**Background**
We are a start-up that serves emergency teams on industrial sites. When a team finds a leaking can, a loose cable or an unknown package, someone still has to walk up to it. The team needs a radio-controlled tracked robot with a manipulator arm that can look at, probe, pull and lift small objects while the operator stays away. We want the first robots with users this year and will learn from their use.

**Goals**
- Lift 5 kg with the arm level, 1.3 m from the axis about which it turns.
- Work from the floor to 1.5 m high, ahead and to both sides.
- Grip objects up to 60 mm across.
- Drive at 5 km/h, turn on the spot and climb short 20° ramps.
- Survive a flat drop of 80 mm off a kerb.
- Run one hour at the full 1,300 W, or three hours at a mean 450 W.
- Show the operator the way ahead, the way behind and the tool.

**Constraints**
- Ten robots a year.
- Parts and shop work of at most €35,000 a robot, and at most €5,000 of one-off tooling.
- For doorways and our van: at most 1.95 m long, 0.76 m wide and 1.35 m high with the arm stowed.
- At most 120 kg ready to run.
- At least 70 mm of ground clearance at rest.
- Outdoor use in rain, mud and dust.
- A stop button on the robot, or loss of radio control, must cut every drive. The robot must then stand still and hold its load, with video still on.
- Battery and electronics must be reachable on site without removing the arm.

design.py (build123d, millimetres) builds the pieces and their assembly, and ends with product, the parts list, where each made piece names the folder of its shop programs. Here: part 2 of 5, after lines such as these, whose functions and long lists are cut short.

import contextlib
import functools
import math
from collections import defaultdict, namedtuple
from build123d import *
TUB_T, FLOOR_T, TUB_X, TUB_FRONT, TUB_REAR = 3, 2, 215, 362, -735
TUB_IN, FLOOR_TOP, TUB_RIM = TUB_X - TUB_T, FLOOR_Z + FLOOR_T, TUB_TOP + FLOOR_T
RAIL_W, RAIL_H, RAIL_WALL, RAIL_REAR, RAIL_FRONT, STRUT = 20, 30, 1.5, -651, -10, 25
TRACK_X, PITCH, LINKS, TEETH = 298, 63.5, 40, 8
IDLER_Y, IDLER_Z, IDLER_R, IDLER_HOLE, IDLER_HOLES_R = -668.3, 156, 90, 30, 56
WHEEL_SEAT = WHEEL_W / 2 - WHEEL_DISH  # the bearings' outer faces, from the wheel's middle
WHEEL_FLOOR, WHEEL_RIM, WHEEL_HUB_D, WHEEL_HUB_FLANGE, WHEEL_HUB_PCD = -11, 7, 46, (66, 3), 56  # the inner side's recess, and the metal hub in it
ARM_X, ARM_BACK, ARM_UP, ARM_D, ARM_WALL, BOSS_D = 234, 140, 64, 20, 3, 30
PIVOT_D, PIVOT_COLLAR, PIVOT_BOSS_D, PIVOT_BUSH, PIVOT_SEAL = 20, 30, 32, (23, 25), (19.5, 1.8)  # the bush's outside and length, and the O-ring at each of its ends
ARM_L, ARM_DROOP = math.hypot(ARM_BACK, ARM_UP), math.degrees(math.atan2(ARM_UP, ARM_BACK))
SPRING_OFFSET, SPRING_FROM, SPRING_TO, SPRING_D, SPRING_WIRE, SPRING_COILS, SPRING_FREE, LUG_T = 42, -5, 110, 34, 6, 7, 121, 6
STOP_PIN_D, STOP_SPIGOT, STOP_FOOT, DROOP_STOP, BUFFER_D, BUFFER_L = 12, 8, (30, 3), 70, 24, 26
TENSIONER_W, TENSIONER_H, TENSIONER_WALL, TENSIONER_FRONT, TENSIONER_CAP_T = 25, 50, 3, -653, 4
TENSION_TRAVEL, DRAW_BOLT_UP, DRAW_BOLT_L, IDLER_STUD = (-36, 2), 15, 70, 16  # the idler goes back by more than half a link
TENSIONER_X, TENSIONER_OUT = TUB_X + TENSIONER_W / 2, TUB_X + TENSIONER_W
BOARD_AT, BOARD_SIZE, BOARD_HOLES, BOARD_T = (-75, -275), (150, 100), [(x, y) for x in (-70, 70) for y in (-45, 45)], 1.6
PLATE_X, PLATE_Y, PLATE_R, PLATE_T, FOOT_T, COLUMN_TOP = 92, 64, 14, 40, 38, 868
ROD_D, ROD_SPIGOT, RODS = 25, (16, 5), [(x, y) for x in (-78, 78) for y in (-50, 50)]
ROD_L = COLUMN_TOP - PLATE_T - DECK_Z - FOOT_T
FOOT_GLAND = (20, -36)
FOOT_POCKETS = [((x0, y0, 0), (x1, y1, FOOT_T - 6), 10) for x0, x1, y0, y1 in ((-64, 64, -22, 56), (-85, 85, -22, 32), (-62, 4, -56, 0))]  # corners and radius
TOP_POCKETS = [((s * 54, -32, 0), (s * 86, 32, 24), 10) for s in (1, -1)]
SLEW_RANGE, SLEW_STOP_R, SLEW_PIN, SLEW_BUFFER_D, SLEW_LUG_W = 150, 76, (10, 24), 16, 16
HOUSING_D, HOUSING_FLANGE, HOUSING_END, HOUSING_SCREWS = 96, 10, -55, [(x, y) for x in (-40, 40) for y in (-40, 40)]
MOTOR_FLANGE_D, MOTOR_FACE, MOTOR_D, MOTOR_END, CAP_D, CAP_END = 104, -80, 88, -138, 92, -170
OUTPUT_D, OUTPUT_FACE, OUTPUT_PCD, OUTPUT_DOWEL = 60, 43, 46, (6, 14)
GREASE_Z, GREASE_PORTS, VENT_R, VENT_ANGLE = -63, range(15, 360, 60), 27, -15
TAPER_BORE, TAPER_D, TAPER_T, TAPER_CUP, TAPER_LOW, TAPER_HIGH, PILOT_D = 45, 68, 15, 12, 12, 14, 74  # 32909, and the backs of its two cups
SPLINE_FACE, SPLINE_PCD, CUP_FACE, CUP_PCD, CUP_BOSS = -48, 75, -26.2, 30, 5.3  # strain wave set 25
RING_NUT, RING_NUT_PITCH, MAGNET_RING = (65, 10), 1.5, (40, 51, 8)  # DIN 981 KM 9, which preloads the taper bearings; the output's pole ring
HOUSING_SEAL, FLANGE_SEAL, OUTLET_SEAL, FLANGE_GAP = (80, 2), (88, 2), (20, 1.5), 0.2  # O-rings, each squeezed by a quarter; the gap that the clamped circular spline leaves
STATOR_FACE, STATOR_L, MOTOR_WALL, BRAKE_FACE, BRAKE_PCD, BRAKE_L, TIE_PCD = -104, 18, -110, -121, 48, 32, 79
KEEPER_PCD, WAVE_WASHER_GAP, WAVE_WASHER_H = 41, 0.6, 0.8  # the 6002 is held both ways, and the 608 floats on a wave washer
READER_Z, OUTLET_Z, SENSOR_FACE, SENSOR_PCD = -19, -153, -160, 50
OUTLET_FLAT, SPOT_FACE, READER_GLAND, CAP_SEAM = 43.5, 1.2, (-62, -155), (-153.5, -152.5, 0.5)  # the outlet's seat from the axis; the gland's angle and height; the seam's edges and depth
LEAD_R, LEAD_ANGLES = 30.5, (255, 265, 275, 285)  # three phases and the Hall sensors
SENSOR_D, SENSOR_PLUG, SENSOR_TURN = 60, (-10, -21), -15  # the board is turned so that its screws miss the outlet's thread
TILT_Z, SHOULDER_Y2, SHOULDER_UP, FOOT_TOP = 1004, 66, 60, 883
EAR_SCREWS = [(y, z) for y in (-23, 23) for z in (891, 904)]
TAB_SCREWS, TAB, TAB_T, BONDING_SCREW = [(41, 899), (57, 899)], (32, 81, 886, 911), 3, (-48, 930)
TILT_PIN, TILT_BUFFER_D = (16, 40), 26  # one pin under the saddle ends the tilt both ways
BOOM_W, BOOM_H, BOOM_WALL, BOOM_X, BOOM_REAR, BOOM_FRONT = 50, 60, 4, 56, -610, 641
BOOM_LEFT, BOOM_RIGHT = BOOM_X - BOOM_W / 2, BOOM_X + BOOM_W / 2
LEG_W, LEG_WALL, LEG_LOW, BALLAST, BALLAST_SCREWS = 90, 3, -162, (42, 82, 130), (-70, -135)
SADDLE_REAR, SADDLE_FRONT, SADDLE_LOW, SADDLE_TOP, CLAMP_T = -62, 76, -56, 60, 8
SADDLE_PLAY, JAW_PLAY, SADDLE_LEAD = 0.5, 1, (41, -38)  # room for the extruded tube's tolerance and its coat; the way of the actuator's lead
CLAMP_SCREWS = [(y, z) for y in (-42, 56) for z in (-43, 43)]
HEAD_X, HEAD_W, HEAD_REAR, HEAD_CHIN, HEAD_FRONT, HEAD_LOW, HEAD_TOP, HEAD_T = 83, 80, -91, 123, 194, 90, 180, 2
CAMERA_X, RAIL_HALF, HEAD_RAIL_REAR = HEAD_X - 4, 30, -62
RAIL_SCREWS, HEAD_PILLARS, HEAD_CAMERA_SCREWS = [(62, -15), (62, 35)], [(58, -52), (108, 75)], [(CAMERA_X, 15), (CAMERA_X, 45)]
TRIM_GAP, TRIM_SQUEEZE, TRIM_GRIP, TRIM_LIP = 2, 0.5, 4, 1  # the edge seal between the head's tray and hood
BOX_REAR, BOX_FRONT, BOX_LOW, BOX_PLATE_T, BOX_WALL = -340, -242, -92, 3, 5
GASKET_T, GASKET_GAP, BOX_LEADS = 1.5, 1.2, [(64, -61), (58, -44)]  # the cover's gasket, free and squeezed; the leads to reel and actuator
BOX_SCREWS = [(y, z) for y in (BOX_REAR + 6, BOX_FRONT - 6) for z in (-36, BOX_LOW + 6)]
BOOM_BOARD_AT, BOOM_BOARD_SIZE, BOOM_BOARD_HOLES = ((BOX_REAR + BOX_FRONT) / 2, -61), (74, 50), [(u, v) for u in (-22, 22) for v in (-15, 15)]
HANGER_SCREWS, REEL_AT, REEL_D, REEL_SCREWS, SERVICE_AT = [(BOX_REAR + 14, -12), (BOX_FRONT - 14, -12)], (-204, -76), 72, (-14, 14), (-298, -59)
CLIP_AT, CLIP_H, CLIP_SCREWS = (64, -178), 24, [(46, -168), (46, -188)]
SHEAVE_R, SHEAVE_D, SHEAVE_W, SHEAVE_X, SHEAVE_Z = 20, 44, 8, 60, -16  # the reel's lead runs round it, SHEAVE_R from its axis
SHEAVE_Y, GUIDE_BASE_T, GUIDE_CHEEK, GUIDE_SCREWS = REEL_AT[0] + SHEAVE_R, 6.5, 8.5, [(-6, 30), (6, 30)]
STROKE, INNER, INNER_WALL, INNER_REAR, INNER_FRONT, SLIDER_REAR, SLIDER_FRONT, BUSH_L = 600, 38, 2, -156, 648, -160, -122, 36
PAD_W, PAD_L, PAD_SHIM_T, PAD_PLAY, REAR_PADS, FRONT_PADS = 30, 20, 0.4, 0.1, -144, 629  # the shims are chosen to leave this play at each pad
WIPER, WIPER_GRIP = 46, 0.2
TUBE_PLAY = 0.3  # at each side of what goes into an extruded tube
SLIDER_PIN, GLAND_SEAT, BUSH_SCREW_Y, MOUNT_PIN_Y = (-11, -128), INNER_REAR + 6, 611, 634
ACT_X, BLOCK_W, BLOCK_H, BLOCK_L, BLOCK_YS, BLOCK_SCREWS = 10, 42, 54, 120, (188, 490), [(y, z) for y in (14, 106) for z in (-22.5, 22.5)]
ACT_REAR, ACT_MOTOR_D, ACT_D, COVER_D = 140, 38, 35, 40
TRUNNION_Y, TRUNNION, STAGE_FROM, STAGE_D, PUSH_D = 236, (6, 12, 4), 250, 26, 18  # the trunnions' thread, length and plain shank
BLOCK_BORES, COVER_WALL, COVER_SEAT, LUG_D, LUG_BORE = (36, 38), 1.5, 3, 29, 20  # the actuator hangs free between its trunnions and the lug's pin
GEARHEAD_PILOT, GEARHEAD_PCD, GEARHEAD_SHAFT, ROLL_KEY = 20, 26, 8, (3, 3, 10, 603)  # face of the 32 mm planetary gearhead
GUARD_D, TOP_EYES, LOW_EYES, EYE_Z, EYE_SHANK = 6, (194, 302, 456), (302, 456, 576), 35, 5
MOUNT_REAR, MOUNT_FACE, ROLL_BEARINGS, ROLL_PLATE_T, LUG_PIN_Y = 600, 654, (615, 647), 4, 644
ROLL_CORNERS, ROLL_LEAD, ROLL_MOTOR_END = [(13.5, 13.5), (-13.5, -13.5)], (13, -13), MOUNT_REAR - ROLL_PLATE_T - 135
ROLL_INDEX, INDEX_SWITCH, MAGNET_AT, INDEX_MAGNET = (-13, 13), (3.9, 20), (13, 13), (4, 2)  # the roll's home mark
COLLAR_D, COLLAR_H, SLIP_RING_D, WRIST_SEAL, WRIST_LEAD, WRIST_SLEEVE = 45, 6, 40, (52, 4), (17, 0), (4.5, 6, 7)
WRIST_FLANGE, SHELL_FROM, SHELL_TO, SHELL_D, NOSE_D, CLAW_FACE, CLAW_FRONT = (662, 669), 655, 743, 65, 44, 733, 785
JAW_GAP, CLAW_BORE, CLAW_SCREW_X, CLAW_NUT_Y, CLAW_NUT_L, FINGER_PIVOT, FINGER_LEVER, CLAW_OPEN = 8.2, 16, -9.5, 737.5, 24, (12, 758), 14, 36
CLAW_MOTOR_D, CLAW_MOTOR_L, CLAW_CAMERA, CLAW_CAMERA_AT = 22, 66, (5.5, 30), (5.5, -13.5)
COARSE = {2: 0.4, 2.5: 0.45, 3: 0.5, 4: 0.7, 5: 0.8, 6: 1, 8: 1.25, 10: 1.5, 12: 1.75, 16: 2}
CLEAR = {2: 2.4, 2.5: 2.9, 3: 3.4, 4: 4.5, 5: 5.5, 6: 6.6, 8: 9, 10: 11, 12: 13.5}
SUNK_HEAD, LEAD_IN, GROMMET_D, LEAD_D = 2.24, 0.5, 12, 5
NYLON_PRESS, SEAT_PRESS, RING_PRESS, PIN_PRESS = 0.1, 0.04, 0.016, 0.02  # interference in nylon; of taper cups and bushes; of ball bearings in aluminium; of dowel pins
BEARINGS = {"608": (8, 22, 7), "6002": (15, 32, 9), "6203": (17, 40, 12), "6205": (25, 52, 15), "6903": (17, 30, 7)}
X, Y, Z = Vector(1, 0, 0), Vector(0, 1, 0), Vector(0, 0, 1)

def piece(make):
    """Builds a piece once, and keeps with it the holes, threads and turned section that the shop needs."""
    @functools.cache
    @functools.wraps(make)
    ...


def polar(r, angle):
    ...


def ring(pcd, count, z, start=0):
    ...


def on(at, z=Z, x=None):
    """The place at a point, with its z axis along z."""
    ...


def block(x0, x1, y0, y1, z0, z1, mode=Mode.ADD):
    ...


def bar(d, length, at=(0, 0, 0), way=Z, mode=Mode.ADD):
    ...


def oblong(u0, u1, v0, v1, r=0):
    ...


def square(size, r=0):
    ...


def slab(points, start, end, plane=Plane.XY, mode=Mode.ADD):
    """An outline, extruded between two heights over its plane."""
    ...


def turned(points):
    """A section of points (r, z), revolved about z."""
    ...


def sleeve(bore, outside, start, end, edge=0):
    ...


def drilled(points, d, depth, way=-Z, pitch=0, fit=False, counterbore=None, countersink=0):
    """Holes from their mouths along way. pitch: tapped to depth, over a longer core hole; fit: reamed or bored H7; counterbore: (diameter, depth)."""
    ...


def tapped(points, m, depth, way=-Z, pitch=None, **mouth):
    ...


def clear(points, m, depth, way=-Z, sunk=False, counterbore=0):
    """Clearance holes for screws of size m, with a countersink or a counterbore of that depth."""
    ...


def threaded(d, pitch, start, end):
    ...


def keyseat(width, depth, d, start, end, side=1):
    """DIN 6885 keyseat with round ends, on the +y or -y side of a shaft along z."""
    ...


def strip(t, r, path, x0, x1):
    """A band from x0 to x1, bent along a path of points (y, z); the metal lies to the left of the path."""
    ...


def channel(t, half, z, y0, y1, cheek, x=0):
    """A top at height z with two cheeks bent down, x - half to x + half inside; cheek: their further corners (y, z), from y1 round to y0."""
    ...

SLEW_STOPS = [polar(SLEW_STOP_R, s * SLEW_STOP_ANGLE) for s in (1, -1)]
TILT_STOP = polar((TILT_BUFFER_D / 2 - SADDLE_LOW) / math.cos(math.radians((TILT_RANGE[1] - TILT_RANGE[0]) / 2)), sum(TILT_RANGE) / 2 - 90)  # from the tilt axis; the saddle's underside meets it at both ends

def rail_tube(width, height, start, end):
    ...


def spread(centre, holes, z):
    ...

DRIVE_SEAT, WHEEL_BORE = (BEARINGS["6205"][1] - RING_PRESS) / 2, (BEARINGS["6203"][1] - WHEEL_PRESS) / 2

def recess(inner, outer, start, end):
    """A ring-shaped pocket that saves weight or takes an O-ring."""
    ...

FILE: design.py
@piece
def make_wheel_hub():
    """Carries the two 6203 bearings of a road wheel or idler.."""
    r, (flange, t), end, shoulder = WHEEL_HUB_D / 2, WHEEL_HUB_FLANGE, WHEEL_SEAT, WHEEL_SEAT - BEARINGS["6203"][2]
    with BuildPart() as hub:
        turned([(WHEEL_BORE, -end, -0.6), (r, -end, -0.5), (r, WHEEL_FLOOR - t), (flange / 2, WHEEL_FLOOR - t, -0.5), (flange / 2, WHEEL_FLOOR), (r, WHEEL_FLOOR), (r, end, -1),
                (WHEEL_BORE, end, -0.6), (WHEEL_BORE, shoulder), (17.75, shoulder), (17.75, -shoulder), (WHEEL_BORE, -shoulder)])
        clear(ring(WHEEL_HUB_PCD, 3, WHEEL_FLOOR - t, 30), 4, t, Z)
    return hub.part


@piece
def make_wheel_spacer():
    with BuildPart() as spacer:
        sleeve(17.2, 22, 12 - WHEEL_SEAT, WHEEL_SEAT - 12)
    return spacer.part


@piece
def make_hub_cap():
    with BuildPart() as cap:
        turned([(0, 0), (11.5, 0), (11.5, 1), (19, 1), (19, 8, -2), (0, 8)])
        clear([(0, 0, 8)], 8, 8, sunk=True)
    return cap.part


def axle_end():
    """Shoulder and journal for two 6203 bearings."""
    return [(11.5, TRACK_X - WHEEL_SEAT), (8.5, TRACK_X - WHEEL_SEAT), (8.5, AXLE_END, -0.8), (0, AXLE_END)]


AXLE_END, BOSS_IN, BOSS_OUT, ARM_SEAT = TRACK_X + WHEEL_SEAT - 0.5, ARM_X - 15, ARM_X + 15, 3


@piece
def make_wheel_axle():
    with BuildPart() as axle:
        turned([(0, BOSS_IN), (BOSS_D / 2, BOSS_IN, -1), (BOSS_D / 2, BOSS_OUT, -1), (11.5, BOSS_OUT), *axle_end()])
        tapped([(0, 0, AXLE_END)], 8, 16)
        drilled([(-BOSS_D / 2, 0, ARM_X)], ARM_D + 0.1, ARM_SEAT + 1, X)
        drilled([(0, 0, BOSS_IN)], 10, 76, Z, counterbore=(16, 48))  # saves weight
    return axle.part


IDLER_FLATS = (24, TENSIONER_OUT + 10, TENSIONER_OUT + 26)  # for a spanner
TENSIONER_NUT = (-17, 13, TUB_X + TENSIONER_WALL + 0.5, TENSIONER_OUT - TENSIONER_WALL)  # its ends from the axle, and its inner and outer face


@piece
def make_idler_axle():
    """Its stud clamps the slotted wall of the tensioner against the nut inside."""
    tip, wall, (flats, start, end) = TENSIONER_NUT[2] + 1.5, TENSIONER_NUT[3], IDLER_FLATS
    with BuildPart() as axle:
        turned([(0, tip), (IDLER_STUD / 2, tip, -1.4), (IDLER_STUD / 2, wall), (6.5, wall), (6.5, TENSIONER_OUT), (14, TENSIONER_OUT, -0.3), (14, end + 4, -1), (11.5, end + 4), *axle_end()])
        threaded(IDLER_STUD, COARSE[IDLER_STUD], tip, wall)
        tapped([(0, 0, AXLE_END)], 8, 16)
        for s in (1, -1):
            block(-15, 15, s * flats / 2, s * 15, start, end, Mode.SUBTRACT)
    return axle.part


@piece
def make_tensioner():
    """Slotted tube on the tub's outside."""
    half, wall, r, (back, forward) = TENSIONER_H / 2, TENSIONER_WALL, IDLER_STUD / 2 + 0.25, TENSION_TRAVEL
    with BuildPart() as tube:
        slab(oblong(-half, half, TUB_X, TENSIONER_OUT, 2 * wall), TUB_REAR, TENSIONER_FRONT, Plane.YZ)
        slab(oblong(wall - half, half - wall, TUB_X + wall, TENSIONER_OUT - wall, wall), TUB_REAR, TENSIONER_FRONT, Plane.YZ, Mode.SUBTRACT)
        slab(oblong(IDLER_Y + back - r, IDLER_Y + forward + r, -r, r, r), TENSIONER_OUT - wall, TENSIONER_OUT, mode=Mode.SUBTRACT)
    return tube.part


@piece
def make_tensioner_nut():
    """Slides in the tensioner."""
    (rear, front, inner, outer), half = TENSIONER_NUT, TENSIONER_H / 2 - TENSIONER_WALL - 0.3
    with BuildPart() as nut:
        slab(oblong(-half, half, inner, outer, TENSIONER_WALL + 0.5), rear, front, Plane.YZ)
        tapped([(0, 0, outer)], IDLER_STUD, outer - inner)
        clear([(front, DRAW_BOLT_UP, (inner + outer) / 2)], 8, front - rear - 16, -X)
        tapped([(rear, DRAW_BOLT_UP, (inner + outer) / 2)], 8, 16, X)
    return nut.part


@piece
def make_tensioner_cap():
    """Its spigot sits in the tube's end.."""
    across, up = TENSIONER_W / 2 - TENSIONER_WALL - TUBE_PLAY, TENSIONER_H / 2 - TENSIONER_WALL - TUBE_PLAY
    with BuildPart() as cap:
        slab(oblong(-TENSIONER_W / 2, TENSIONER_W / 2, -TENSIONER_H / 2, TENSIONER_H / 2, 2 * TENSIONER_WALL), 0, TENSIONER_CAP_T)
        slab(oblong(-across, across, -up, up, TENSIONER_WALL), -TENSIONER_CAP_T, 0)
        clear([(0, DRAW_BOLT_UP, TENSIONER_CAP_T)], 8, 2 * TENSIONER_CAP_T)
    return cap.part


@piece
def make_idler_beam():
    """Strut between the walls behind the tensioners, so that the tracks' pull does not bend them.."""
    with BuildPart() as beam:
        rail_tube(STRUT, STRUT, -TUB_IN, TUB_IN)
    return beam.part


@piece
def make_pivot_pin():
    """Welded through the tub's wall and its rail; the journal runs out in a fillet."""
    r, journal, tail = PIVOT_D / 2, PIVOT_D / 2 - 0.02, TUB_IN - RAIL_W - 3
    with BuildPart() as pin:
        turned([(0, tail), (r, tail, -1), (r, TUB_X), (PIVOT_COLLAR / 2, TUB_X), (PIVOT_COLLAR / 2, BOSS_IN - 0.2, -0.5), (journal, BOSS_IN - 0.2, 1), (journal, BOSS_OUT + 0.2, -0.6), (0, BOSS_OUT + 0.2)])
        tapped([(0, 0, BOSS_OUT + 0.2)], 8, 17)
        drilled([(0, 0, tail)], 12, 16, Z)  # saves weight
    return pin.part


@piece
def make_stop_pin():
    """Its foot spreads a blow over the wall; a rubber buffer lies round it."""
    r, foot, end = STOP_FOOT[0] / 2, TUB_X + STOP_FOOT[1], TUB_X + STOP_FOOT[1] + BUFFER_L + 1
    with BuildPart() as pin:
        turned([(0, TUB_IN), (STOP_SPIGOT / 2, TUB_IN, -0.5), (STOP_SPIGOT / 2, TUB_X), (r, TUB_X), (r, foot, -1), (STOP_PIN_D / 2, foot), (STOP_PIN_D / 2, end, -1), (0, end)])
    return pin.part


@piece
def make_arm_boss():
    """Its bore takes the bush, and at each end an O-ring that keeps the grease in and the mud out."""
    with BuildPart() as boss:
        sleeve(PIVOT_BUSH[0] - 2, PIVOT_BOSS_D, BOSS_IN, BOSS_OUT, 0.8)
        drilled([(0, 0, BOSS_OUT)], PIVOT_BUSH[0], BOSS_OUT - BOSS_IN, fit=True)  # reamed after welding
        drilled([(PIVOT_BOSS_D / 2, 0, ARM_X)], ARM_D + 0.1, ARM_SEAT, -X)
    return boss.part


ARM_BAR = (PIVOT_BOSS_D / 2 - ARM_SEAT, ARM_L - BOSS_D / 2 + ARM_SEAT + 1)


@piece
def make_arm_bar():
    with BuildPart() as rod:
        sleeve(ARM_D - 2 * ARM_WALL, ARM_D, *ARM_BAR)
    return rod.part


SPIGOT = SPRING_D / 2 - SPRING_WIRE - 1.5


@piece
def make_spring_lug():
    """x runs along the arm; the tongue centres the spring."""
    s, n = SPRING_TO, SPRING_OFFSET
    with BuildPart() as lug:
        slab([(s, ARM_D / 2), (s + 24, ARM_D / 2), (s + 14, n + 18, 4), (s, n + 18), (s, n + SPIGOT), (s - 8, n + SPIGOT, -3), (s - 8, n - SPIGOT, -3), (s, n - SPIGOT)], 0, LUG_T)
    return lug.part


@piece
def make_spring_seat():
    """x runs along the arm, y is the distance from the robot's middle. Seat and spring stay inside the lane of the chain's pins."""
    s, edge = SPRING_FROM, ARM_X + SPRING_D / 2
    with BuildPart() as seat:
        slab([(s, TUB_X), (s, ARM_X - SPIGOT), (s + 8, ARM_X - SPIGOT, -3), (s + 8, ARM_X + SPIGOT, -3), (s, ARM_X + SPIGOT), (s, edge), (s - 12, edge, 4), (s - 34, TUB_X + 6), (s - 34, TUB_X)], 0, LUG_T)
    return seat.part


@piece
def make_suspension_spring():
    with BuildPart() as spring:
        sleeve(SPRING_D - 2 * SPRING_WIRE, SPRING_D, 0, SPRING_TO - SPRING_FROM)
    return spring.part


# ---------------------------------------------------------------- column and shoulder
def joint_seat():
    """Seats for the seal, the two taper roller bearings and the gear housing, in a plate from z = 0 to PLATE_T."""
    drilled([(0, 0, PLATE_T)], 75, 7, fit=True)
    drilled([(0, 0, PLATE_T - 7)], TAPER_D - SEAT_PRESS, PLATE_T - 7 - TAPER_HIGH, fit=True)
    drilled([(0, 0, TAPER_HIGH)], TAPER_D - 5, TAPER_HIGH - TAPER_LOW)
    drilled([(0, 0, 0)], PILOT_D, 2.5, Z, fit=True)
    drilled([(0, 0, 2.5)], TAPER_D - SEAT_PRESS, TAPER_LOW - 2.5, Z, fit=True)
    tapped(spread((0, 0), HOUSING_SCREWS, 0), 6, 14, Z)


def pocket(low, high, r):
    slab(oblong(*sorted((low[0], high[0])), low[1], high[1], r), low[2], high[2], mode=Mode.SUBTRACT)


@piece
def make_column_foot():
    with BuildPart() as foot:
        slab(oblong(-PLATE_X, PLATE_X, -PLATE_Y, PLATE_Y, PLATE_R), 0, FOOT_T)
        drilled(spread((0, 0), RODS, FOOT_T), CLEAR[10], FOOT_T, counterbore=(ROD_SPIGOT[0], ROD_SPIGOT[1] + 1))
        tapped([(*FOOT_GLAND, FOOT_T)], 16, 12, pitch=1.5)
        drilled([(*FOOT_GLAND, FOOT_T)], 14.5, FOOT_T)
        for corners in FOOT_POCKETS:
            pocket(*corners)
    return foot.part


@piece
def make_column_rod():
    (d, spigot), r = ROD_SPIGOT, ROD_D / 2
    with BuildPart() as rod:
        turned([(0, -spigot), (d / 2 - 0.05, -spigot, -0.6), (d / 2 - 0.05, 0), (r, 0, -0.5), (r, ROD_L, -0.5), (d / 2 - 0.05, ROD_L), (d / 2 - 0.05, ROD_L + spigot, -0.6), (0, ROD_L + spigot)])
        tapped([(0, 0, -spigot)], 10, 32, Z)
        tapped([(0, 0, ROD_L + spigot)], 10, 32)
    return rod.part


@piece
def make_column_top():
    with BuildPart() as top:
        slab(oblong(-PLATE_X, PLATE_X, -PLATE_Y, PLATE_Y, PLATE_R), 0, PLATE_T)
        joint_seat()
        clear(spread((0, 0), RODS, PLATE_T), 10, PLATE_T, counterbore=11)
        drilled(spread((0, 0), RODS, 0), ROD_SPIGOT[0], ROD_SPIGOT[1] + 1, Z)
        drilled(spread((0, 0), SLEW_STOPS, PLATE_T), SLEW_PIN[0] - PIN_PRESS, SLEW_PIN[1] / 2 + 1, fit=True)
        for corners in TOP_POCKETS:
            pocket(*corners)
    return top.part


@piece
def make_shoulder_plate():
    """x is forward and y up, from the tilt axis."""
    with BuildPart() as plate:
        slab(oblong(-SHOULDER_Y2, SHOULDER_Y2, FOOT_TOP - TILT_Z, SHOULDER_UP, 4), 0, PLATE_T)
        joint_seat()
        clear([(y, z - TILT_Z, PLATE_T) for y, z in EAR_SCREWS], 6, PLATE_T)
        tapped([(y, z - TILT_Z, PLATE_T) for y, z in TAB_SCREWS], 6, 11)
        tapped([(BONDING_SCREW[0], BONDING_SCREW[1] - TILT_Z, PLATE_T)], 8, 15, countersink=SUNK_HEAD * 8)
        drilled([(*TILT_STOP, PLATE_T)], TILT_PIN[0] - PIN_PRESS, TILT_PIN[1] / 2 + 1, fit=True)
    return plate.part


@piece
def make_shoulder_tab():
    """Points along the boom, just over the column's top; x is forward and y the height."""
    rear, front, low, top = TAB
    with BuildPart() as tab:
        slab([(rear, low, 2), (front, low, 2), (front, top, -6), (rear, top, 2)], 0, TAB_T)
        clear(spread((0, 0), TAB_SCREWS, TAB_T), 6, TAB_T)
    return tab.part


FOOT_LOW = COLUMN_TOP + 1


@piece
def make_shoulder_foot():
    """A base on the slew spindle, with two ears that the shoulder plate is screwed to, and the lug that ends the slew."""
    ear, lug, half = -PLATE_T / 2, -SLEW_STOP_R - 6, SLEW_LUG_W / 2
    with BuildPart() as foot:
        slab([(36, -38, 5), (36, 38, 5), (-44, 38, 5), (-44, half, 9), (lug, half, 2), (lug, -half, 2), (-44, -half, 9), (-44, -38, 5)], FOOT_LOW, FOOT_TOP)
        for s in (1, -1):
            slab([(-44, s * 9), (ear, s * 9), (ear, s * 38), (-44, s * 38, 5)], FOOT_TOP, 914)
        drilled([(0, 0, FOOT_LOW)], OUTPUT_D + 0.04, 2, Z, fit=True)
        clear(ring(OUTPUT_PCD, 6, FOOT_TOP), 6, FOOT_TOP - FOOT_LOW, sunk=True)
        drilled(ring(OUTPUT_PCD, 2, FOOT_TOP, 90), OUTPUT_DOWEL[0], FOOT_TOP - FOOT_LOW, fit=True)
        tapped([(-44, *p) for p in EAR_SCREWS], 6, 44 + ear, X)
    return foot.part


# ---------------------------------------------------------------- joint drive
WAVE_KEY, BRAKE_KEY = (4, 4, 12, -62), (2, 2, 8, BRAKE_FACE - 12)
NUT_FACE, MAGNET_SEAT, WAVE_HUB, SHAFT_END = TAPER_LOW - TAPER_T, READER_Z + MAGNET_RING[2] / 2, SPLINE_FACE - 15.2, BRAKE_FACE - BRAKE_L - 0.5
SPINDLE_RELIEF, SPINDLE_BORE = (NUT_FACE - 1.5, NUT_FACE + 1, TAPER_BORE - 2.4), (34, OUTPUT_FACE + 6)  # its ends and diameter; diameter and depth


def seal_groove(seal, face, gap=0):
    """Its radii, floor and mouth, in a face that looks along +z and stays a gap short of its mate."""
    bore, cord = seal
    return (bore + cord) / 2 - 0.65 * cord, (bore + cord) / 2 + 0.65 * cord, face + gap - 0.75 * cord, face


HOUSING_GROOVE, FLANGE_GROOVE = seal_groove(HOUSING_SEAL, 0), seal_groove(FLANGE_SEAL, HOUSING_END - FLANGE_GAP, FLANGE_GAP)
OUTLET_GROOVE = OUTLET_SEAL[0] + 4, 0.75 * OUTLET_SEAL[1]


@piece
def make_joint_spindle():
    """One piece from the flexspline to the output flange, whose rim runs under the seal; all its holes are blind."""
    r, ring_seat, shoulder, pilot, (low, high, relief) = TAPER_BORE / 2, MAGNET_RING[0] / 2, TAPER_HIGH + TAPER_T, CUP_FACE - CUP_BOSS + 0.5, SPINDLE_RELIEF
    with BuildPart() as spindle:
        turned([(0, pilot), (9.99, pilot, -0.6), (9.99, CUP_FACE), (ring_seat, CUP_FACE, -0.5), (ring_seat, MAGNET_SEAT), (r, MAGNET_SEAT, -1), (r, low), (relief / 2, low), (relief / 2, high), (r, high),
                (r, shoulder), (OUTPUT_D / 2, shoulder, -0.6), (OUTPUT_D / 2, OUTPUT_FACE, -0.5), (0, OUTPUT_FACE)])
        threaded(TAPER_BORE, RING_NUT_PITCH, MAGNET_SEAT, low)
        drilled([(0, 0, OUTPUT_FACE)], *SPINDLE_BORE)  # saves weight
        tapped(ring(CUP_PCD, 8, CUP_FACE, 22.5), 6, 13, Z)  # the flexspline's eight M6
        tapped(ring(OUTPUT_PCD, 6, OUTPUT_FACE), 6, 9.5)
        drilled(ring(OUTPUT_PCD, 2, OUTPUT_FACE, 90), OUTPUT_DOWEL[0] - PIN_PRESS, 9, fit=True)
    return spindle.part


@piece
def make_clamp_disc():
    with BuildPart() as disc:
        turned([(0, 0), (23, 0, -0.5), (23, 4, -0.5), (0, 4)])
        clear(ring(CUP_PCD, 8, 4, 22.5), 6, 4)
    return disc.part


@piece
def make_gear_housing():
    r, corner, room, nut = HOUSING_D / 2, 65, TAPER_D / 2 + 0.5, NUT_FACE - RING_NUT[1] - 1
    with BuildPart() as housing:
        turned([(room, 2), (PILOT_D / 2 - 0.02, 2, -0.5), (PILOT_D / 2 - 0.02, 0), (corner, 0), (corner, -HOUSING_FLANGE), (r, -HOUSING_FLANGE), (r, HOUSING_END, -0.5), (42.5, HOUSING_END, -0.5), (42.5, SPLINE_FACE),
                (33, SPLINE_FACE), (33, nut), (room, nut)])
        block(-r - 1, r + 1, -r - 1, r + 1, HOUSING_END, 2, Mode.INTERSECT)
        recess(*HOUSING_GROOVE)
        clear(spread((0, 0), HOUSING_SCREWS, -HOUSING_FLANGE), 6, HOUSING_FLANGE, Z)
        tapped(ring(SPLINE_PCD, 12, SPLINE_FACE), 4, 10, Z)
        tapped([(0, -r, READER_Z)], 10, r - 32, Y, pitch=1, counterbore=(16, SPOT_FACE))
    return housing.part


@piece
def make_motor_flange():
    """Its wide chamfer sheds the rain that runs down the gear housing."""
    r, face, seat = MOTOR_FLANGE_D / 2, SPLINE_FACE - 10, (BEARINGS["6002"][1] - RING_PRESS) / 2
    with BuildPart() as flange:
        turned([(42.5, HOUSING_END - FLANGE_GAP, -0.3), (r, HOUSING_END - FLANGE_GAP, -3.5), (r, MOTOR_FACE - 2, -2), (MOTOR_D / 2 + 0.02, MOTOR_FACE - 2, -0.5), (MOTOR_D / 2 + 0.02, MOTOR_FACE), (seat, MOTOR_FACE, -0.5), (seat, MOTOR_FACE + 9),
                (14, MOTOR_FACE + 9), (14, face - 7), (32, face - 7), (32, face), (42.5, face)])
        recess(*FLANGE_GROOVE)
        clear(ring(SPLINE_PCD, 12, MOTOR_FACE), 4, face - MOTOR_FACE, Z, counterbore=5)
        tapped(ring(TIE_PCD, 4, MOTOR_FACE, 45), 5, 12, Z)
        tapped(ring(KEEPER_PCD, 2, MOTOR_FACE), 4, 9, Z)
        for angle in GREASE_PORTS:
            tapped([(*polar(r, angle), GREASE_Z)], 4, 8, (*polar(-1, angle), 0))
            drilled([(*polar(r, angle), GREASE_Z)], 2.5, r - 32, (*polar(-1, angle), 0))
    return flange.part


@piece
def make_motor_tube():
    r, seat, floor = MOTOR_D / 2, BEARINGS["608"][1] / 2 + 0.01, MOTOR_WALL - BEARINGS["608"][2] - WAVE_WASHER_GAP
    with BuildPart() as tube:
        turned([(35.03, MOTOR_FACE, -0.5), (r, MOTOR_FACE, -0.5), (r, MOTOR_END, -0.5), (33.5, MOTOR_END), (33.5, BRAKE_FACE), (9.5, BRAKE_FACE), (9.5, floor), (seat, floor), (seat, MOTOR_WALL, -0.5), (33.5, MOTOR_WALL), (33.5, STATOR_FACE), (35.03, STATOR_FACE)])
        clear(ring(TIE_PCD, 4, MOTOR_END, 45), 5, MOTOR_FACE - MOTOR_END, Z)
        tapped(ring(BRAKE_PCD, 3, BRAKE_FACE, 90), 3, MOTOR_WALL - BRAKE_FACE, Z)
        drilled([(*polar(LEAD_R, angle), BRAKE_FACE) for angle in LEAD_ANGLES], 3.5, MOTOR_WALL - BRAKE_FACE, Z)
    return tube.part


OUTLET_SEAT = (-CAP_D / 2, -CAP_D / 2, CAP_END), (CAP_D / 2, -OUTLET_FLAT, MOTOR_END - 1.5)


@piece
def make_motor_cap():
    """The outlet stands on a flat with an O-ring, and the angle reader's gland on a spot face."""
    r, (low, high, seam), (angle, z), (a, b) = CAP_D / 2, CAP_SEAM, READER_GLAND, OUTLET_SEAT
    with BuildPart() as cap:
        turned([(0, CAP_END), (r, CAP_END, -1), (r, low), (r - seam, low), (r - seam, high), (r, high), (r, MOTOR_END + 2, -0.5), (MOTOR_D / 2 + 0.02, MOTOR_END + 2), (MOTOR_D / 2 + 0.02, MOTOR_END),
                (33.5, MOTOR_END), (33.5, SENSOR_FACE), (16, SENSOR_FACE), (16, CAP_END + 5), (0, CAP_END + 5)])
        block(a[0], b[0], a[1], b[1], a[2], b[2], Mode.SUBTRACT)
        drilled(ring(TIE_PCD, 4, CAP_END, 45), CLEAR[5], MOTOR_END - CAP_END, Z, counterbore=(9, 10))
        tapped(ring(SENSOR_PCD, 3, SENSOR_FACE, 30 + SENSOR_TURN), 3, 6)
        tapped([(0, -OUTLET_FLAT, OUTLET_Z)], 20, 15, Y, pitch=1.5, counterbore=OUTLET_GROOVE)
        tapped([(*polar(r, angle), z)], 8, r - 33, (*polar(-1, angle), 0), counterbore=(14, SPOT_FACE))
        tapped([(*polar(VENT_R, VENT_ANGLE), CAP_END)], 12, SENSOR_FACE - CAP_END, Z, pitch=1.5)
    return cap.part


@piece
def make_rotor_shaft():
    low, high, groove = STATOR_FACE - 1, STATOR_FACE + STATOR_L + 1, MOTOR_FACE + BEARINGS["6002"][2]
    with BuildPart() as shaft:
        turned([(0, SPLINE_FACE - 0.5), (5.49, SPLINE_FACE - 0.5, -0.5), (5.49, WAVE_HUB), (7.5, WAVE_HUB, -0.5), (7.5, groove + 1.1), (7.15, groove + 1.1), (7.15, groove), (7.5, groove), (7.5, MOTOR_FACE), (9.5, MOTOR_FACE),
                (9.5, high), (19.98, high, -0.5), (19.98, low), (21.5, low), (21.5, low - 2), (5.5, low - 2), (5.5, MOTOR_WALL), (4, MOTOR_WALL), (4, SHAFT_END, -0.4), (0, SHAFT_END)])
        keyseat(4, 2.5, 11, WAVE_KEY[3], WAVE_KEY[3] + WAVE_KEY[2])
        keyseat(2, 1.2, 8, BRAKE_KEY[3], BRAKE_KEY[3] + BRAKE_KEY[2])
        tapped([(0, 0, SPLINE_FACE - 0.5)], 4, 9)
    return shaft.part


@piece
def make_sensor_board():
    with BuildPart() as board:
        bar(SENSOR_D, BOARD_T)
        drilled(ring(SENSOR_PCD, 3, BOARD_T, 30), 3.2, BOARD_T)
    return board.part


# ---------------------------------------------------------------- boom, saddle and head, from the tilt axis
SADDLE_BACK, BOOM_HALF = OUTPUT_FACE - PLATE_T / 2, BOOM_H / 2
SIDE = Plane.YZ  # u forward, v up, and the height is x


@piece
def make_saddle():
    jaw, half = BOOM_RIGHT - JAW_PLAY, BOOM_HALF + SADDLE_PLAY
    with BuildPart() as saddle:
        slab(oblong(SADDLE_REAR, SADDLE_FRONT, SADDLE_LOW, SADDLE_TOP, 5), SADDLE_BACK - 2, jaw, SIDE)
        block(BOOM_LEFT, jaw, SADDLE_REAR, SADDLE_FRONT, -half, half, Mode.SUBTRACT)
        drilled([(SADDLE_BACK - 2, 0, 0)], OUTPUT_D + 0.04, 2, X, fit=True)
        clear([(BOOM_LEFT, u, v) for u, v, _ in ring(OUTPUT_PCD, 6, 0)], 6, BOOM_LEFT - SADDLE_BACK, -X, sunk=True)
        drilled([(SADDLE_BACK, u, v) for u, v, _ in ring(OUTPUT_PCD, 2, 0, 90)], OUTPUT_DOWEL[0], BOOM_LEFT - SADDLE_BACK, X, fit=True)
        tapped([(jaw, *p) for p in CLAMP_SCREWS], 8, 20, -X)
        tapped(spread((0, 0), RAIL_SCREWS, SADDLE_TOP), 6, 14)
        drilled([(SADDLE_LEAD[0], SADDLE_REAR, SADDLE_LEAD[1])], LEAD_D + 2, SADDLE_FRONT - SADDLE_REAR, Y)
    return saddle.part


@piece
def make_clamp_plate():
    with BuildPart() as plate:
        slab(oblong(SADDLE_REAR, SADDLE_FRONT, SADDLE_LOW, SADDLE_TOP, 5), 0, CLAMP_T)
        clear(spread((0, 0), CLAMP_SCREWS, CLAMP_T), 8, CLAMP_T, sunk=True)
    return plate.part


BOOM_TUBE_REAR = BOOM_REAR + LEG_WALL
BOOM_LEAD, BOOM_ELBOW = (BOOM_X + 6, BOX_FRONT - 32), (-185, 8)
SHEAVE_SLOT = (SHEAVE_X - GUIDE_CHEEK - 0.5, SHEAVE_Y - 27, -BOOM_HALF), (SHEAVE_X + GUIDE_CHEEK + 0.5, SHEAVE_Y + 23.5, BOOM_WALL - BOOM_HALF), 3


@piece
def make_boom_tube():
    with BuildPart() as tube:
        block(BOOM_LEFT, BOOM_RIGHT, BOOM_TUBE_REAR, BOOM_FRONT, -BOOM_HALF, BOOM_HALF)
        block(BOOM_LEFT + BOOM_WALL, BOOM_RIGHT - BOOM_WALL, BOOM_TUBE_REAR, BOOM_FRONT, BOOM_WALL - BOOM_HALF, BOOM_HALF - BOOM_WALL, Mode.SUBTRACT)
        tapped([(BOOM_LEFT, start + y, z) for start in BLOCK_YS for y, z in BLOCK_SCREWS], 4, BOOM_WALL, X)
        tapped([(BOOM_RIGHT, *p) for p in HANGER_SCREWS], 4, BOOM_WALL, -X)
        for s in (1, -1):
            tapped([(BOOM_X, BUSH_SCREW_Y, s * BOOM_HALF)], 4, BOOM_WALL, -Z * s)
        drilled([(*BOOM_LEAD, -BOOM_HALF)], GROMMET_D, BOOM_WALL, Z)
        pocket(*SHEAVE_SLOT)
        tapped(spread((SHEAVE_X, SHEAVE_Y), GUIDE_SCREWS, -BOOM_HALF), 4, BOOM_WALL, Z)
        drilled([(BOOM_X, BOOM_REAR + 10, -BOOM_HALF)], 6, BOOM_WALL, Z)  # drains into the open leg
        tapped([(BOOM_LEFT, *BOOM_ELBOW)], 16, BOOM_WALL, X, pitch=1)
        tapped(spread((0, 0), CLIP_SCREWS, BOOM_HALF), 4, BOOM_WALL)
    return tube.part


@piece
def make_lead_clip():
    (x, y), top = CLIP_AT, BOOM_HALF + CLIP_H
    with BuildPart() as clip:
        slab([(BOOM_X - 18, BOOM_HALF), (BOOM_X + 18, BOOM_HALF), (BOOM_X + 18, top, 6), (BOOM_X - 18, top, 2)], -y - 18, -y + 18, Plane.XZ)
        drilled([(x, y - 18, top - 10)], 10.4, 36, Y)
        clear(spread((0, 0), CLIP_SCREWS, top), 4, CLIP_H)
    return clip.part


@piece
def make_lead_guide():
    """Closes the slot in the boom's floor, and carries the sheave between two cheeks."""
    x, y, z, half, room, base = SHEAVE_X, SHEAVE_Y, SHEAVE_Z, SHEAVE_W / 2 + 0.5, SHEAVE_D / 2 + 1, -BOOM_HALF - GUIDE_BASE_T
    with BuildPart() as guide:
        bar(2 * room + 3, 2 * GUIDE_CHEEK, (x - GUIDE_CHEEK, y, z), X)
        block(BOOM_LEFT, BOOM_RIGHT, y - 30, y + 30, base, BOOM_HALF, Mode.SUBTRACT)
        slab(oblong(x - 11, x + 11, y - 28, y + 36, 3), base, -BOOM_HALF)
        slab(oblong(x - GUIDE_CHEEK, x + GUIDE_CHEEK, y - 26.5, y + 12, 2.5), -BOOM_HALF, z + 10)
        bar(2 * room, 2 * half, (x - half, y, z), X, Mode.SUBTRACT)
        block(x - half, x + half, y - room, y + room, z, BOOM_HALF, Mode.SUBTRACT)
        drilled([(x, REEL_AT[0], z)], LEAD_D + 2, z - base + 3)
        drilled([(x - GUIDE_CHEEK, y, z)], 5.1, 2 * GUIDE_CHEEK, X)  # the sheave's pin is bonded in it with epoxy
        clear(spread((x, y), GUIDE_SCREWS, base), 4, GUIDE_BASE_T, Z)
    return guide.part


@piece
def make_boom_cap():
    with BuildPart() as cap:
        slab(oblong(-BOOM_W / 2, BOOM_W / 2, -BOOM_HALF, BOOM_HALF), 0, LEG_WALL)
    return cap.part


@piece
def make_tail_leg():
    with BuildPart() as leg:
        block(BOOM_LEFT, BOOM_RIGHT, BOOM_REAR, BOOM_REAR + LEG_W, LEG_LOW, -BOOM_HALF)
        block(BOOM_LEFT + LEG_WALL, BOOM_RIGHT - LEG_WALL, BOOM_REAR + LEG_WALL, BOOM_REAR + LEG_W - LEG_WALL, LEG_LOW, -BOOM_HALF, Mode.SUBTRACT)
        clear([(BOOM_X, BOOM_REAR + LEG_W, z) for z in BALLAST_SCREWS], 6, LEG_WALL, -Y)
    return leg.part


@piece
def make_ballast():
    """Flat bar that balances the boom."""
    front = BOOM_REAR + LEG_W - LEG_WALL
    with BuildPart() as weight:
        block(BOOM_X - BALLAST[0] / 2, BOOM_X + BALLAST[0] / 2, front - BALLAST[1], front, LEG_LOW, LEG_LOW + BALLAST[2])
        tapped([(BOOM_X, front, z) for z in BALLAST_SCREWS], 6, 15, -Y)
    return weight.part

@piece
def make_head_rail():
    """A rail on the saddle, with two feet for the head and a leg down to the boom."""
    x0, x1, top = HEAD_X - RAIL_HALF, HEAD_X + RAIL_HALF, SADDLE_TOP + 12
    with BuildPart() as rail:
        block(x0, x1, HEAD_RAIL_REAR, HEAD_CHIN, SADDLE_TOP, top)
        block(x0, x1, 96, HEAD_CHIN, BOOM_HALF + 0.5, SADDLE_TOP)
        for _, y in HEAD_PILLARS:
            block(x0, x1, max(y - 15, HEAD_RAIL_REAR), y + 15, top, HEAD_LOW)
        clear(spread((0, 0), RAIL_SCREWS, top), 6, top - SADDLE_TOP, counterbore=6.5)
        tapped(spread((0, 0), HEAD_PILLARS, HEAD_LOW), 4, 10)
    return rail.part


HEAD_IN, WINDOW_Y, LENS_Z, HEAD_GLAND = HEAD_W / 2 - HEAD_T, HEAD_CHIN - 6, HEAD_LOW + 32, (HEAD_X - 19, HEAD_REAR + 18)


def head_band(lip, gap):
    """The tray's floor and end walls, thicker by a lip on each side, to a gap from the hood."""
    top, floor, front, rear = HEAD_TOP - HEAD_T - gap, HEAD_LOW + HEAD_T + lip, WINDOW_Y - lip, HEAD_REAR + 2 * HEAD_T + lip
    strip(HEAD_T + 2 * lip, HEAD_T - lip, [(front, top), (front, floor), (rear, floor), (rear, top)], HEAD_X - HEAD_IN + gap, HEAD_X + HEAD_IN - gap)


@piece
def make_head_tray():
    floor = HEAD_LOW + HEAD_T
    with BuildPart() as tray:
        head_band(0, TRIM_GAP)
        clear(spread((0, 0), HEAD_PILLARS + HEAD_CAMERA_SCREWS, floor), 4, HEAD_T)
        drilled([(CAMERA_X, WINDOW_Y, LENS_Z)], 38, HEAD_T, Y)
        drilled([(*HEAD_GLAND, floor)], 16.2, HEAD_T)
    return tray.part


@piece
def make_head_seal():
    """Edge trim with a sealing bead, pushed on round the tray's whole edge.."""
    with BuildPart() as edge:
        head_band(0, TRIM_GAP)
    half, roof, inset = HEAD_IN + TRIM_SQUEEZE, HEAD_TOP - HEAD_T + TRIM_SQUEEZE, TRIM_SQUEEZE + TRIM_GAP + TRIM_GRIP
    with BuildPart() as seal:
        head_band(TRIM_LIP, -TRIM_SQUEEZE)
        slab(oblong(HEAD_X - half, HEAD_X + half, SADDLE_TOP, roof, HEAD_T + TRIM_SQUEEZE), -HEAD_FRONT, -HEAD_REAR, Plane.XZ, Mode.INTERSECT)
        block(HEAD_X - half + inset, HEAD_X + half - inset, HEAD_REAR, HEAD_FRONT, SADDLE_TOP, roof - inset, Mode.SUBTRACT)
        add(edge.part, mode=Mode.SUBTRACT)
    return seal.part


@piece
def make_head_hood():
    with BuildPart() as hood:
        channel(HEAD_T, HEAD_IN, HEAD_TOP - HEAD_T, HEAD_REAR, HEAD_FRONT, [(HEAD_FRONT, HEAD_TOP - 16), (HEAD_CHIN, HEAD_LOW), (HEAD_REAR, HEAD_LOW)], HEAD_X)
        clear(spread((0, 0), HEAD_PILLARS, HEAD_TOP), 4, HEAD_T)
    return hood.part


BOX_FACE, BOX_ROOM = BOOM_LEFT + BOX_PLATE_T + GASKET_GAP, (BOX_REAR + 11, BOX_FRONT - 11, BOX_LOW + BOX_WALL, -BOOM_HALF - BOX_WALL, 5.5)


@piece
def make_box_frame():
    with BuildPart() as frame:
        slab(oblong(BOX_REAR, BOX_FRONT, BOX_LOW, -BOOM_HALF, 4), BOX_FACE, BOOM_RIGHT, SIDE)
        slab(oblong(*BOX_ROOM), BOX_FACE, BOOM_RIGHT, SIDE, Mode.SUBTRACT)
        tapped([(BOX_FACE, *p) for p in BOX_SCREWS], 4, 10, X)
        tapped([(BOOM_RIGHT, *p) for p in BOX_SCREWS], 4, 10, -X)
        drilled([(*BOOM_LEAD, -BOOM_HALF)], GROMMET_D, BOX_WALL)
        drilled([(x, BOX_FRONT, z) for x, z in BOX_LEADS], GROMMET_D, BOX_FRONT - BOX_ROOM[1] + BOX_ROOM[4], -Y)
    return frame.part


@piece
def make_box_gasket():
    with BuildPart() as gasket:
        slab(oblong(BOX_REAR, BOX_FRONT, BOX_LOW, -BOOM_HALF, 4), 0, GASKET_T)
        slab(oblong(*BOX_ROOM), 0, GASKET_T, mode=Mode.SUBTRACT)
        clear(spread((0, 0), BOX_SCREWS, GASKET_T), 4, GASKET_T)
    return gasket.part


@piece
def make_box_cover():
    with BuildPart() as cover:
        slab(oblong(BOX_REAR, BOX_FRONT, BOX_LOW, -BOOM_HALF, 4), 0, BOX_PLATE_T)
        clear(spread((0, 0), BOX_SCREWS, BOX_PLATE_T), 4, BOX_PLATE_T)
        clear(spread(BOOM_BOARD_AT, BOOM_BOARD_HOLES, BOX_PLATE_T), 3, BOX_PLATE_T)
    return cover.part


@piece
def make_box_hanger():
    """Hangs the box and the cable reel on the boom's right side."""
    y, z = REEL_AT
    with BuildPart() as plate:
        slab([(BOX_REAR, BOX_LOW, 4), (y + 24, BOX_LOW, 8), (y + 24, z + 16, 8), (BOX_FRONT, z + 16, 3), (BOX_FRONT, 0, 4), (BOX_REAR, 0, 4)], 0, BOX_PLATE_T)
        clear(spread((0, 0), BOX_SCREWS, BOX_PLATE_T) + [(y + u, z, BOX_PLATE_T) for u in REEL_SCREWS], 4, BOX_PLATE_T)
        clear(spread((0, 0), HANGER_SCREWS, BOX_PLATE_T), 4, BOX_PLATE_T)
        tapped([(*SERVICE_AT, BOX_PLATE_T)], 20, BOX_PLATE_T, pitch=1)
    return plate.part


@piece
def make_boom_board():
    with BuildPart() as board:
        slab(oblong(-BOOM_BOARD_SIZE[0] / 2, BOOM_BOARD_SIZE[0] / 2, -BOOM_BOARD_SIZE[1] / 2, BOOM_BOARD_SIZE[1] / 2, 4), 0, BOARD_T)
        drilled(spread((0, 0), BOOM_BOARD_HOLES, BOARD_T), 3.2, BOARD_T)
    return board.part


# ---------------------------------------------------------------- extension, wrist and claw: z is the boom's y, x points right and y down
BORE_W, BORE_H, PLUG = BOOM_W - 2 * BOOM_WALL, BOOM_H - 2 * BOOM_WALL, INNER - 2 * INNER_WALL
IN_BOOM = oblong(TUBE_PLAY - BORE_W / 2, BORE_W / 2 - TUBE_PLAY, TUBE_PLAY - BORE_H / 2, BORE_H / 2 - TUBE_PLAY, 2)
THICK_PAD, THIN_PAD = [(bore - INNER) / 2 - PAD_SHIM_T - PAD_PLAY for bore in (BORE_H, BORE_W)]
PAD_SIDES, LEAD_LINE = {0: "Thick pad", 90: "Thin pad", 180: "Thick pad", 270: "Thin pad"}, (SHEAVE_X - BOOM_X, -SHEAVE_Z - SHEAVE_R)


@piece
def make_inner_tube():
    with BuildPart() as tube:
        slab(square(INNER), INNER_REAR, INNER_FRONT)
        slab(square(PLUG), INNER_REAR, INNER_FRONT, mode=Mode.SUBTRACT)
        drilled([(SLIDER_PIN[0], -INNER / 2, SLIDER_PIN[1])], 5 - PIN_PRESS, INNER, Y, fit=True)
        drilled([(0, -INNER / 2, MOUNT_PIN_Y)], 4 - PIN_PRESS, INNER, Y, fit=True)
    return tube.part


def pad_cage(start, end, mouth, pads):
    """Fills the gap between the two tubes, with a window on each side for a pad and its shim; only the pads bear."""
    slab(IN_BOOM, start, end)
    slab(square(INNER + 2 * TUBE_PLAY), mouth, end, mode=Mode.SUBTRACT)
    with Locations((0, 0, pads)):
        Box(PAD_W + 0.4, BORE_H, PAD_L + 0.4, mode=Mode.SUBTRACT)
        Box(BORE_W, PAD_W + 0.4, PAD_L + 0.4, mode=Mode.SUBTRACT)


@piece
def make_slider():
    """Carries the rear pads round the inner tube's end, and in its end wall the gland that clamps the reel's lead.."""
    with BuildPart() as slider:
        pad_cage(SLIDER_REAR, SLIDER_FRONT, INNER_REAR, REAR_PADS)
        slab(square(PLUG - 2 * TUBE_PLAY, 2), INNER_REAR, GLAND_SEAT)
        hexagon(15.4, SLIDER_REAR, GLAND_SEAT - 3, Mode.SUBTRACT, Plane(origin=LEAD_LINE))
        drilled([(*LEAD_LINE, GLAND_SEAT)], 12.4, 3)
        drilled([(SLIDER_PIN[0], -BORE_H / 2, SLIDER_PIN[1])], 5.2, BORE_H, Y)
    return slider.part


@piece
def make_guide_bush():
    """Carries the front pads, and in its flange the wiper."""
    rear, face = BOOM_FRONT - BUSH_L, BOOM_FRONT + 4
    with BuildPart() as bush:
        slab(oblong(-BOOM_W / 2, BOOM_W / 2, -BOOM_HALF, BOOM_HALF, 3), BOOM_FRONT, face)
        pad_cage(rear, face, rear, FRONT_PADS)
        slab(square(WIPER + 0.4, 3), face - GASKET_T, face, mode=Mode.SUBTRACT)
        for s in (1, -1):
            drilled([(0, s * BORE_H / 2, BUSH_SCREW_Y)], 4.2, 5, -Y * s)
    return bush.part


def pad(t):
    block(-PAD_W / 2, PAD_W / 2, 0, t, -PAD_L / 2, PAD_L / 2)


@piece
def make_thick_pad():
    """Over and under the inner tube."""
    with BuildPart() as wear:
        pad(THICK_PAD)
    return wear.part


@piece
def make_thin_pad():
    """Beside the inner tube."""
    with BuildPart() as wear:
        pad(THIN_PAD)
    return wear.part


@piece
def make_pad_shim():
    with BuildPart() as shim:
        pad(PAD_SHIM_T)
    return shim.part


@piece
def make_wiper():
    """Keeps dust off the pads."""
    with BuildPart() as wiper:
        slab(square(WIPER, 3), 0, GASKET_T)
        slab(square(INNER - 2 * WIPER_GRIP), 0, GASKET_T, mode=Mode.SUBTRACT)
    return wiper.part


COVER_ENDS = BLOCK_YS[0] + BLOCK_L, BLOCK_YS[1]


def actuator_block(start, bore):
    """Stands round the actuator's case on the boom's side, and takes one end of the cover."""
    block(-BLOCK_W / 2, BLOCK_W / 2, -BLOCK_H / 2, BLOCK_H / 2, start, start + BLOCK_L)
    clear([(-BLOCK_W / 2, v, start + y) for y, v in BLOCK_SCREWS], 4, BLOCK_W, X, counterbore=1)
    for end, way in ((start, Z), (start + BLOCK_L, -Z)):
        drilled([(0, 0, end)], bore, BLOCK_L / 2, way, counterbore=(COVER_D + 0.1, COVER_SEAT) if end in COVER_ENDS else None)


def eye_holes(ys, side, seat, bore):
    drilled([(0, side * seat, y) for y in ys], EYE_SHANK + 0.1, seat - bore / 2 + 0.5, -Y * side)


@piece
def make_motor_block():
    with BuildPart() as housing:
        actuator_block(BLOCK_YS[0], BLOCK_BORES[0])
        drilled([(-BLOCK_W / 2, 0, TRUNNION_Y)], TRUNNION[0], BLOCK_W, X, fit=True)
        eye_holes(TOP_EYES[:2], -1, BLOCK_H / 2, BLOCK_BORES[0])
        eye_holes(LOW_EYES[:1], 1, BLOCK_H / 2, BLOCK_BORES[0])
    return housing.part


@piece
def make_guide_block():
    with BuildPart() as housing:
        actuator_block(BLOCK_YS[1], BLOCK_BORES[1])
        eye_holes(LOW_EYES[2:], 1, BLOCK_H / 2, BLOCK_BORES[1])
    return housing.part


@piece
def make_actuator_cover():
    """Guard tube round the actuator, between its blocks."""
    bore, seat = COVER_D - 2 * COVER_WALL, COVER_SEAT - 0.4
    with BuildPart() as cover:
        sleeve(bore, COVER_D, COVER_ENDS[0] - seat, COVER_ENDS[1] + seat)
        eye_holes(TOP_EYES[2:], -1, COVER_D / 2, bore)
        eye_holes(LOW_EYES[1:2], 1, COVER_D / 2, bore)
    return cover.part


def guard_eye(seat, shank):
    """Its plain shank turns into line with the guard rod before the glue sets; z = 0 is the actuator's axis."""
    turned([(0, seat - shank), (EYE_SHANK / 2, seat - shank, -0.3), (EYE_SHANK / 2, seat), (5.5, seat), (5.5, EYE_Z + 6, -1.5), (0, EYE_Z + 6)])
    drilled([(0, -5.5, EYE_Z)], GUARD_D + 0.1, 11, Y)


@piece
def make_short_eye():
    with BuildPart() as eye:
        guard_eye(BLOCK_H / 2, 6)
    return eye.part


@piece
def make_long_eye():
    with BuildPart() as eye:
        guard_eye(COVER_D / 2, COVER_WALL)
    return eye.part


@piece
def make_top_guard():
    with BuildPart() as rod:
        bar(GUARD_D, TOP_EYES[-1] - TOP_EYES[0] + 14, (0, 0, TOP_EYES[0] - 7))
    return rod.part


@piece
def make_low_guard():
    with BuildPart() as rod:
        bar(GUARD_D, LOW_EYES[-1] - LOW_EYES[0] + 14, (0, 0, LOW_EYES[0] - 7))
    return rod.part


@piece
def make_wrist_mount():
    """Square plug in the inner tube, with the roll bearings, a collar for the wrist's seal and a lug in which the actuator's rod swings on a level pin."""
    x, (rear, front), big, small = ACT_X - BOOM_X, ROLL_BEARINGS, 26, LUG_D / 2 + 0.5
    lean = math.asin((big - small) / -x) / 2
    wide, narrow = big * math.tan(math.pi / 4 + lean), small * math.tan(math.pi / 4 - lean)
    with BuildPart() as mount:
        slab(square(PLUG - 2 * TUBE_PLAY, 0.5), MOUNT_REAR, INNER_FRONT)
        slab([(big, -wide, big), (big, wide, big), (x - small, narrow, small), (x - small, -narrow, small)], INNER_FRONT, MOUNT_FACE)
        bar(LUG_D, 10, (x, 0, INNER_FRONT - 10))
        sleeve(SLIP_RING_D + 1, COLLAR_D, MOUNT_FACE, MOUNT_FACE + COLLAR_H)
        drilled([(0, 0, MOUNT_REAR)], 30 - RING_PRESS, rear + 7 - MOUNT_REAR, Z, fit=True)
        drilled([(0, 0, MOUNT_FACE)], 30 - RING_PRESS, MOUNT_FACE - front, fit=True)
        drilled([(0, 0, MOUNT_FACE)], 26, MOUNT_FACE - rear - 7)
        drilled([(x, 0, MOUNT_FACE)], LUG_BORE, MOUNT_FACE - INNER_FRONT + 10)
        tapped(spread((0, 0), ROLL_CORNERS, MOUNT_REAR), 3, 8, Z)
        for end, way in ((MOUNT_FACE, -Z), (MOUNT_REAR, Z)):
            drilled([(*p, end) for p in (ROLL_LEAD, ROLL_INDEX)], 4, (MOUNT_FACE - MOUNT_REAR) / 2, way)
        drilled([(x - LUG_D / 2, 0, LUG_PIN_Y)], 5 - PIN_PRESS, LUG_D, X, fit=True)
        drilled([(0, -PLUG / 2, MOUNT_PIN_Y)], 4 - PIN_PRESS, PLUG, Y, fit=True)
    return mount.part


@piece
def make_roll_plate():
    with BuildPart() as plate:
        slab(square(PLUG - 2 * TUBE_PLAY, 1), 0, ROLL_PLATE_T)
        drilled([(0, 0, 0)], 12, ROLL_PLATE_T, Z, counterbore=(GEARHEAD_PILOT + 0.1, 2.2))
        clear(ring(GEARHEAD_PCD, 4, ROLL_PLATE_T, 45), 3, ROLL_PLATE_T, sunk=True)
        clear(spread((0, 0), ROLL_CORNERS, 0), 3, ROLL_PLATE_T, Z)
        drilled([(*p, 0) for p in (ROLL_LEAD, ROLL_INDEX)], 4, ROLL_PLATE_T, Z, countersink=5)
    return plate.part


SHELL_ANGLES, SHELL_SCREW_Y, NOSE_SCREW_Y = (90, 270), sum(WRIST_FLANGE) / 2, CLAW_FACE + 5.5


def radial(r, angle, z):
    return on((*polar(r, angle), z), (*polar(1, angle), 0))


@piece
def make_wrist_spindle():
    tail, groove, (back, front) = MOUNT_REAR + 3, ROLL_BEARINGS[0], WRIST_FLANGE
    with BuildPart() as spindle:
        turned([(0, tail), (8.5, tail, -0.6), (8.5, groove - 1.1), (8.1, groove - 1.1), (8.1, groove), (8.5, groove), (8.5, MOUNT_FACE), (10, MOUNT_FACE), (10, back), (25, back), (25, front, -0.5), (0, front)])
        drilled([(0, 0, tail)], GEARHEAD_SHAFT, 14, Z, fit=True)
        keyseat(ROLL_KEY[0], 5.5, 17, tail - 3, ROLL_KEY[3] + ROLL_KEY[2] + 0.3)  # slot for the motor's key
        drilled([(0, 0, front)], 10, 45)  # saves weight at the boom's tip
        drilled([(*WRIST_LEAD, front)], WRIST_SLEEVE[1], front - back)
        drilled([(CLAW_SCREW_X, 0, front)], CLAW_MOTOR_D + 1, front - CLAW_FACE + CLAW_MOTOR_L + 2)  # room for the claw motor's end
        drilled([(*MAGNET_AT, front)], INDEX_MAGNET[0] + 0.1, front - back)
        for angle in SHELL_ANGLES:
            tapped([(*polar(25, angle), SHELL_SCREW_Y)], 3, 7, (*polar(-1, angle), 0))
    return spindle.part


@piece
def make_wrist_shell():
    seat, floor = WRIST_SEAL[0] / 2, SHELL_FROM + WRIST_SEAL[1]
    with BuildPart() as shell:
        turned([(seat, SHELL_FROM, -0.5), (seat + 2.5, SHELL_FROM), (SHELL_D / 2 + 1.5, SHELL_FROM + 25, 70), (25, SHELL_TO), (NOSE_D / 2 + 0.03, SHELL_TO), (NOSE_D / 2 + 0.03, CLAW_FACE - 4),
                (24, CLAW_FACE - 6), (24, WRIST_FLANGE[1]), (25.03, WRIST_FLANGE[1]), (25.03, floor), (seat, floor)])
        for angle in SHELL_ANGLES:
            clear([(*polar(32, angle), SHELL_SCREW_Y)], 3, 7.5, (*polar(-1, angle), 0), counterbore=2)
        for s in (1, -1):
            clear([(0, s * 27, NOSE_SCREW_Y)], 3, 5.5, -Y * s, counterbore=2.5)
    return shell.part


CLAW_WALL, CLAW_MOTOR_SCREWS = CLAW_FACE + 4, [(CLAW_SCREW_X + s * 8.5, 0) for s in (1, -1)]
CLAW_VENT = (CLAW_SCREW_X - 1.5, 0, CLAW_FACE), (CLAW_SCREW_X + 1.5, CLAW_MOTOR_D / 2 + 4, CLAW_FACE + 0.6), 1.4
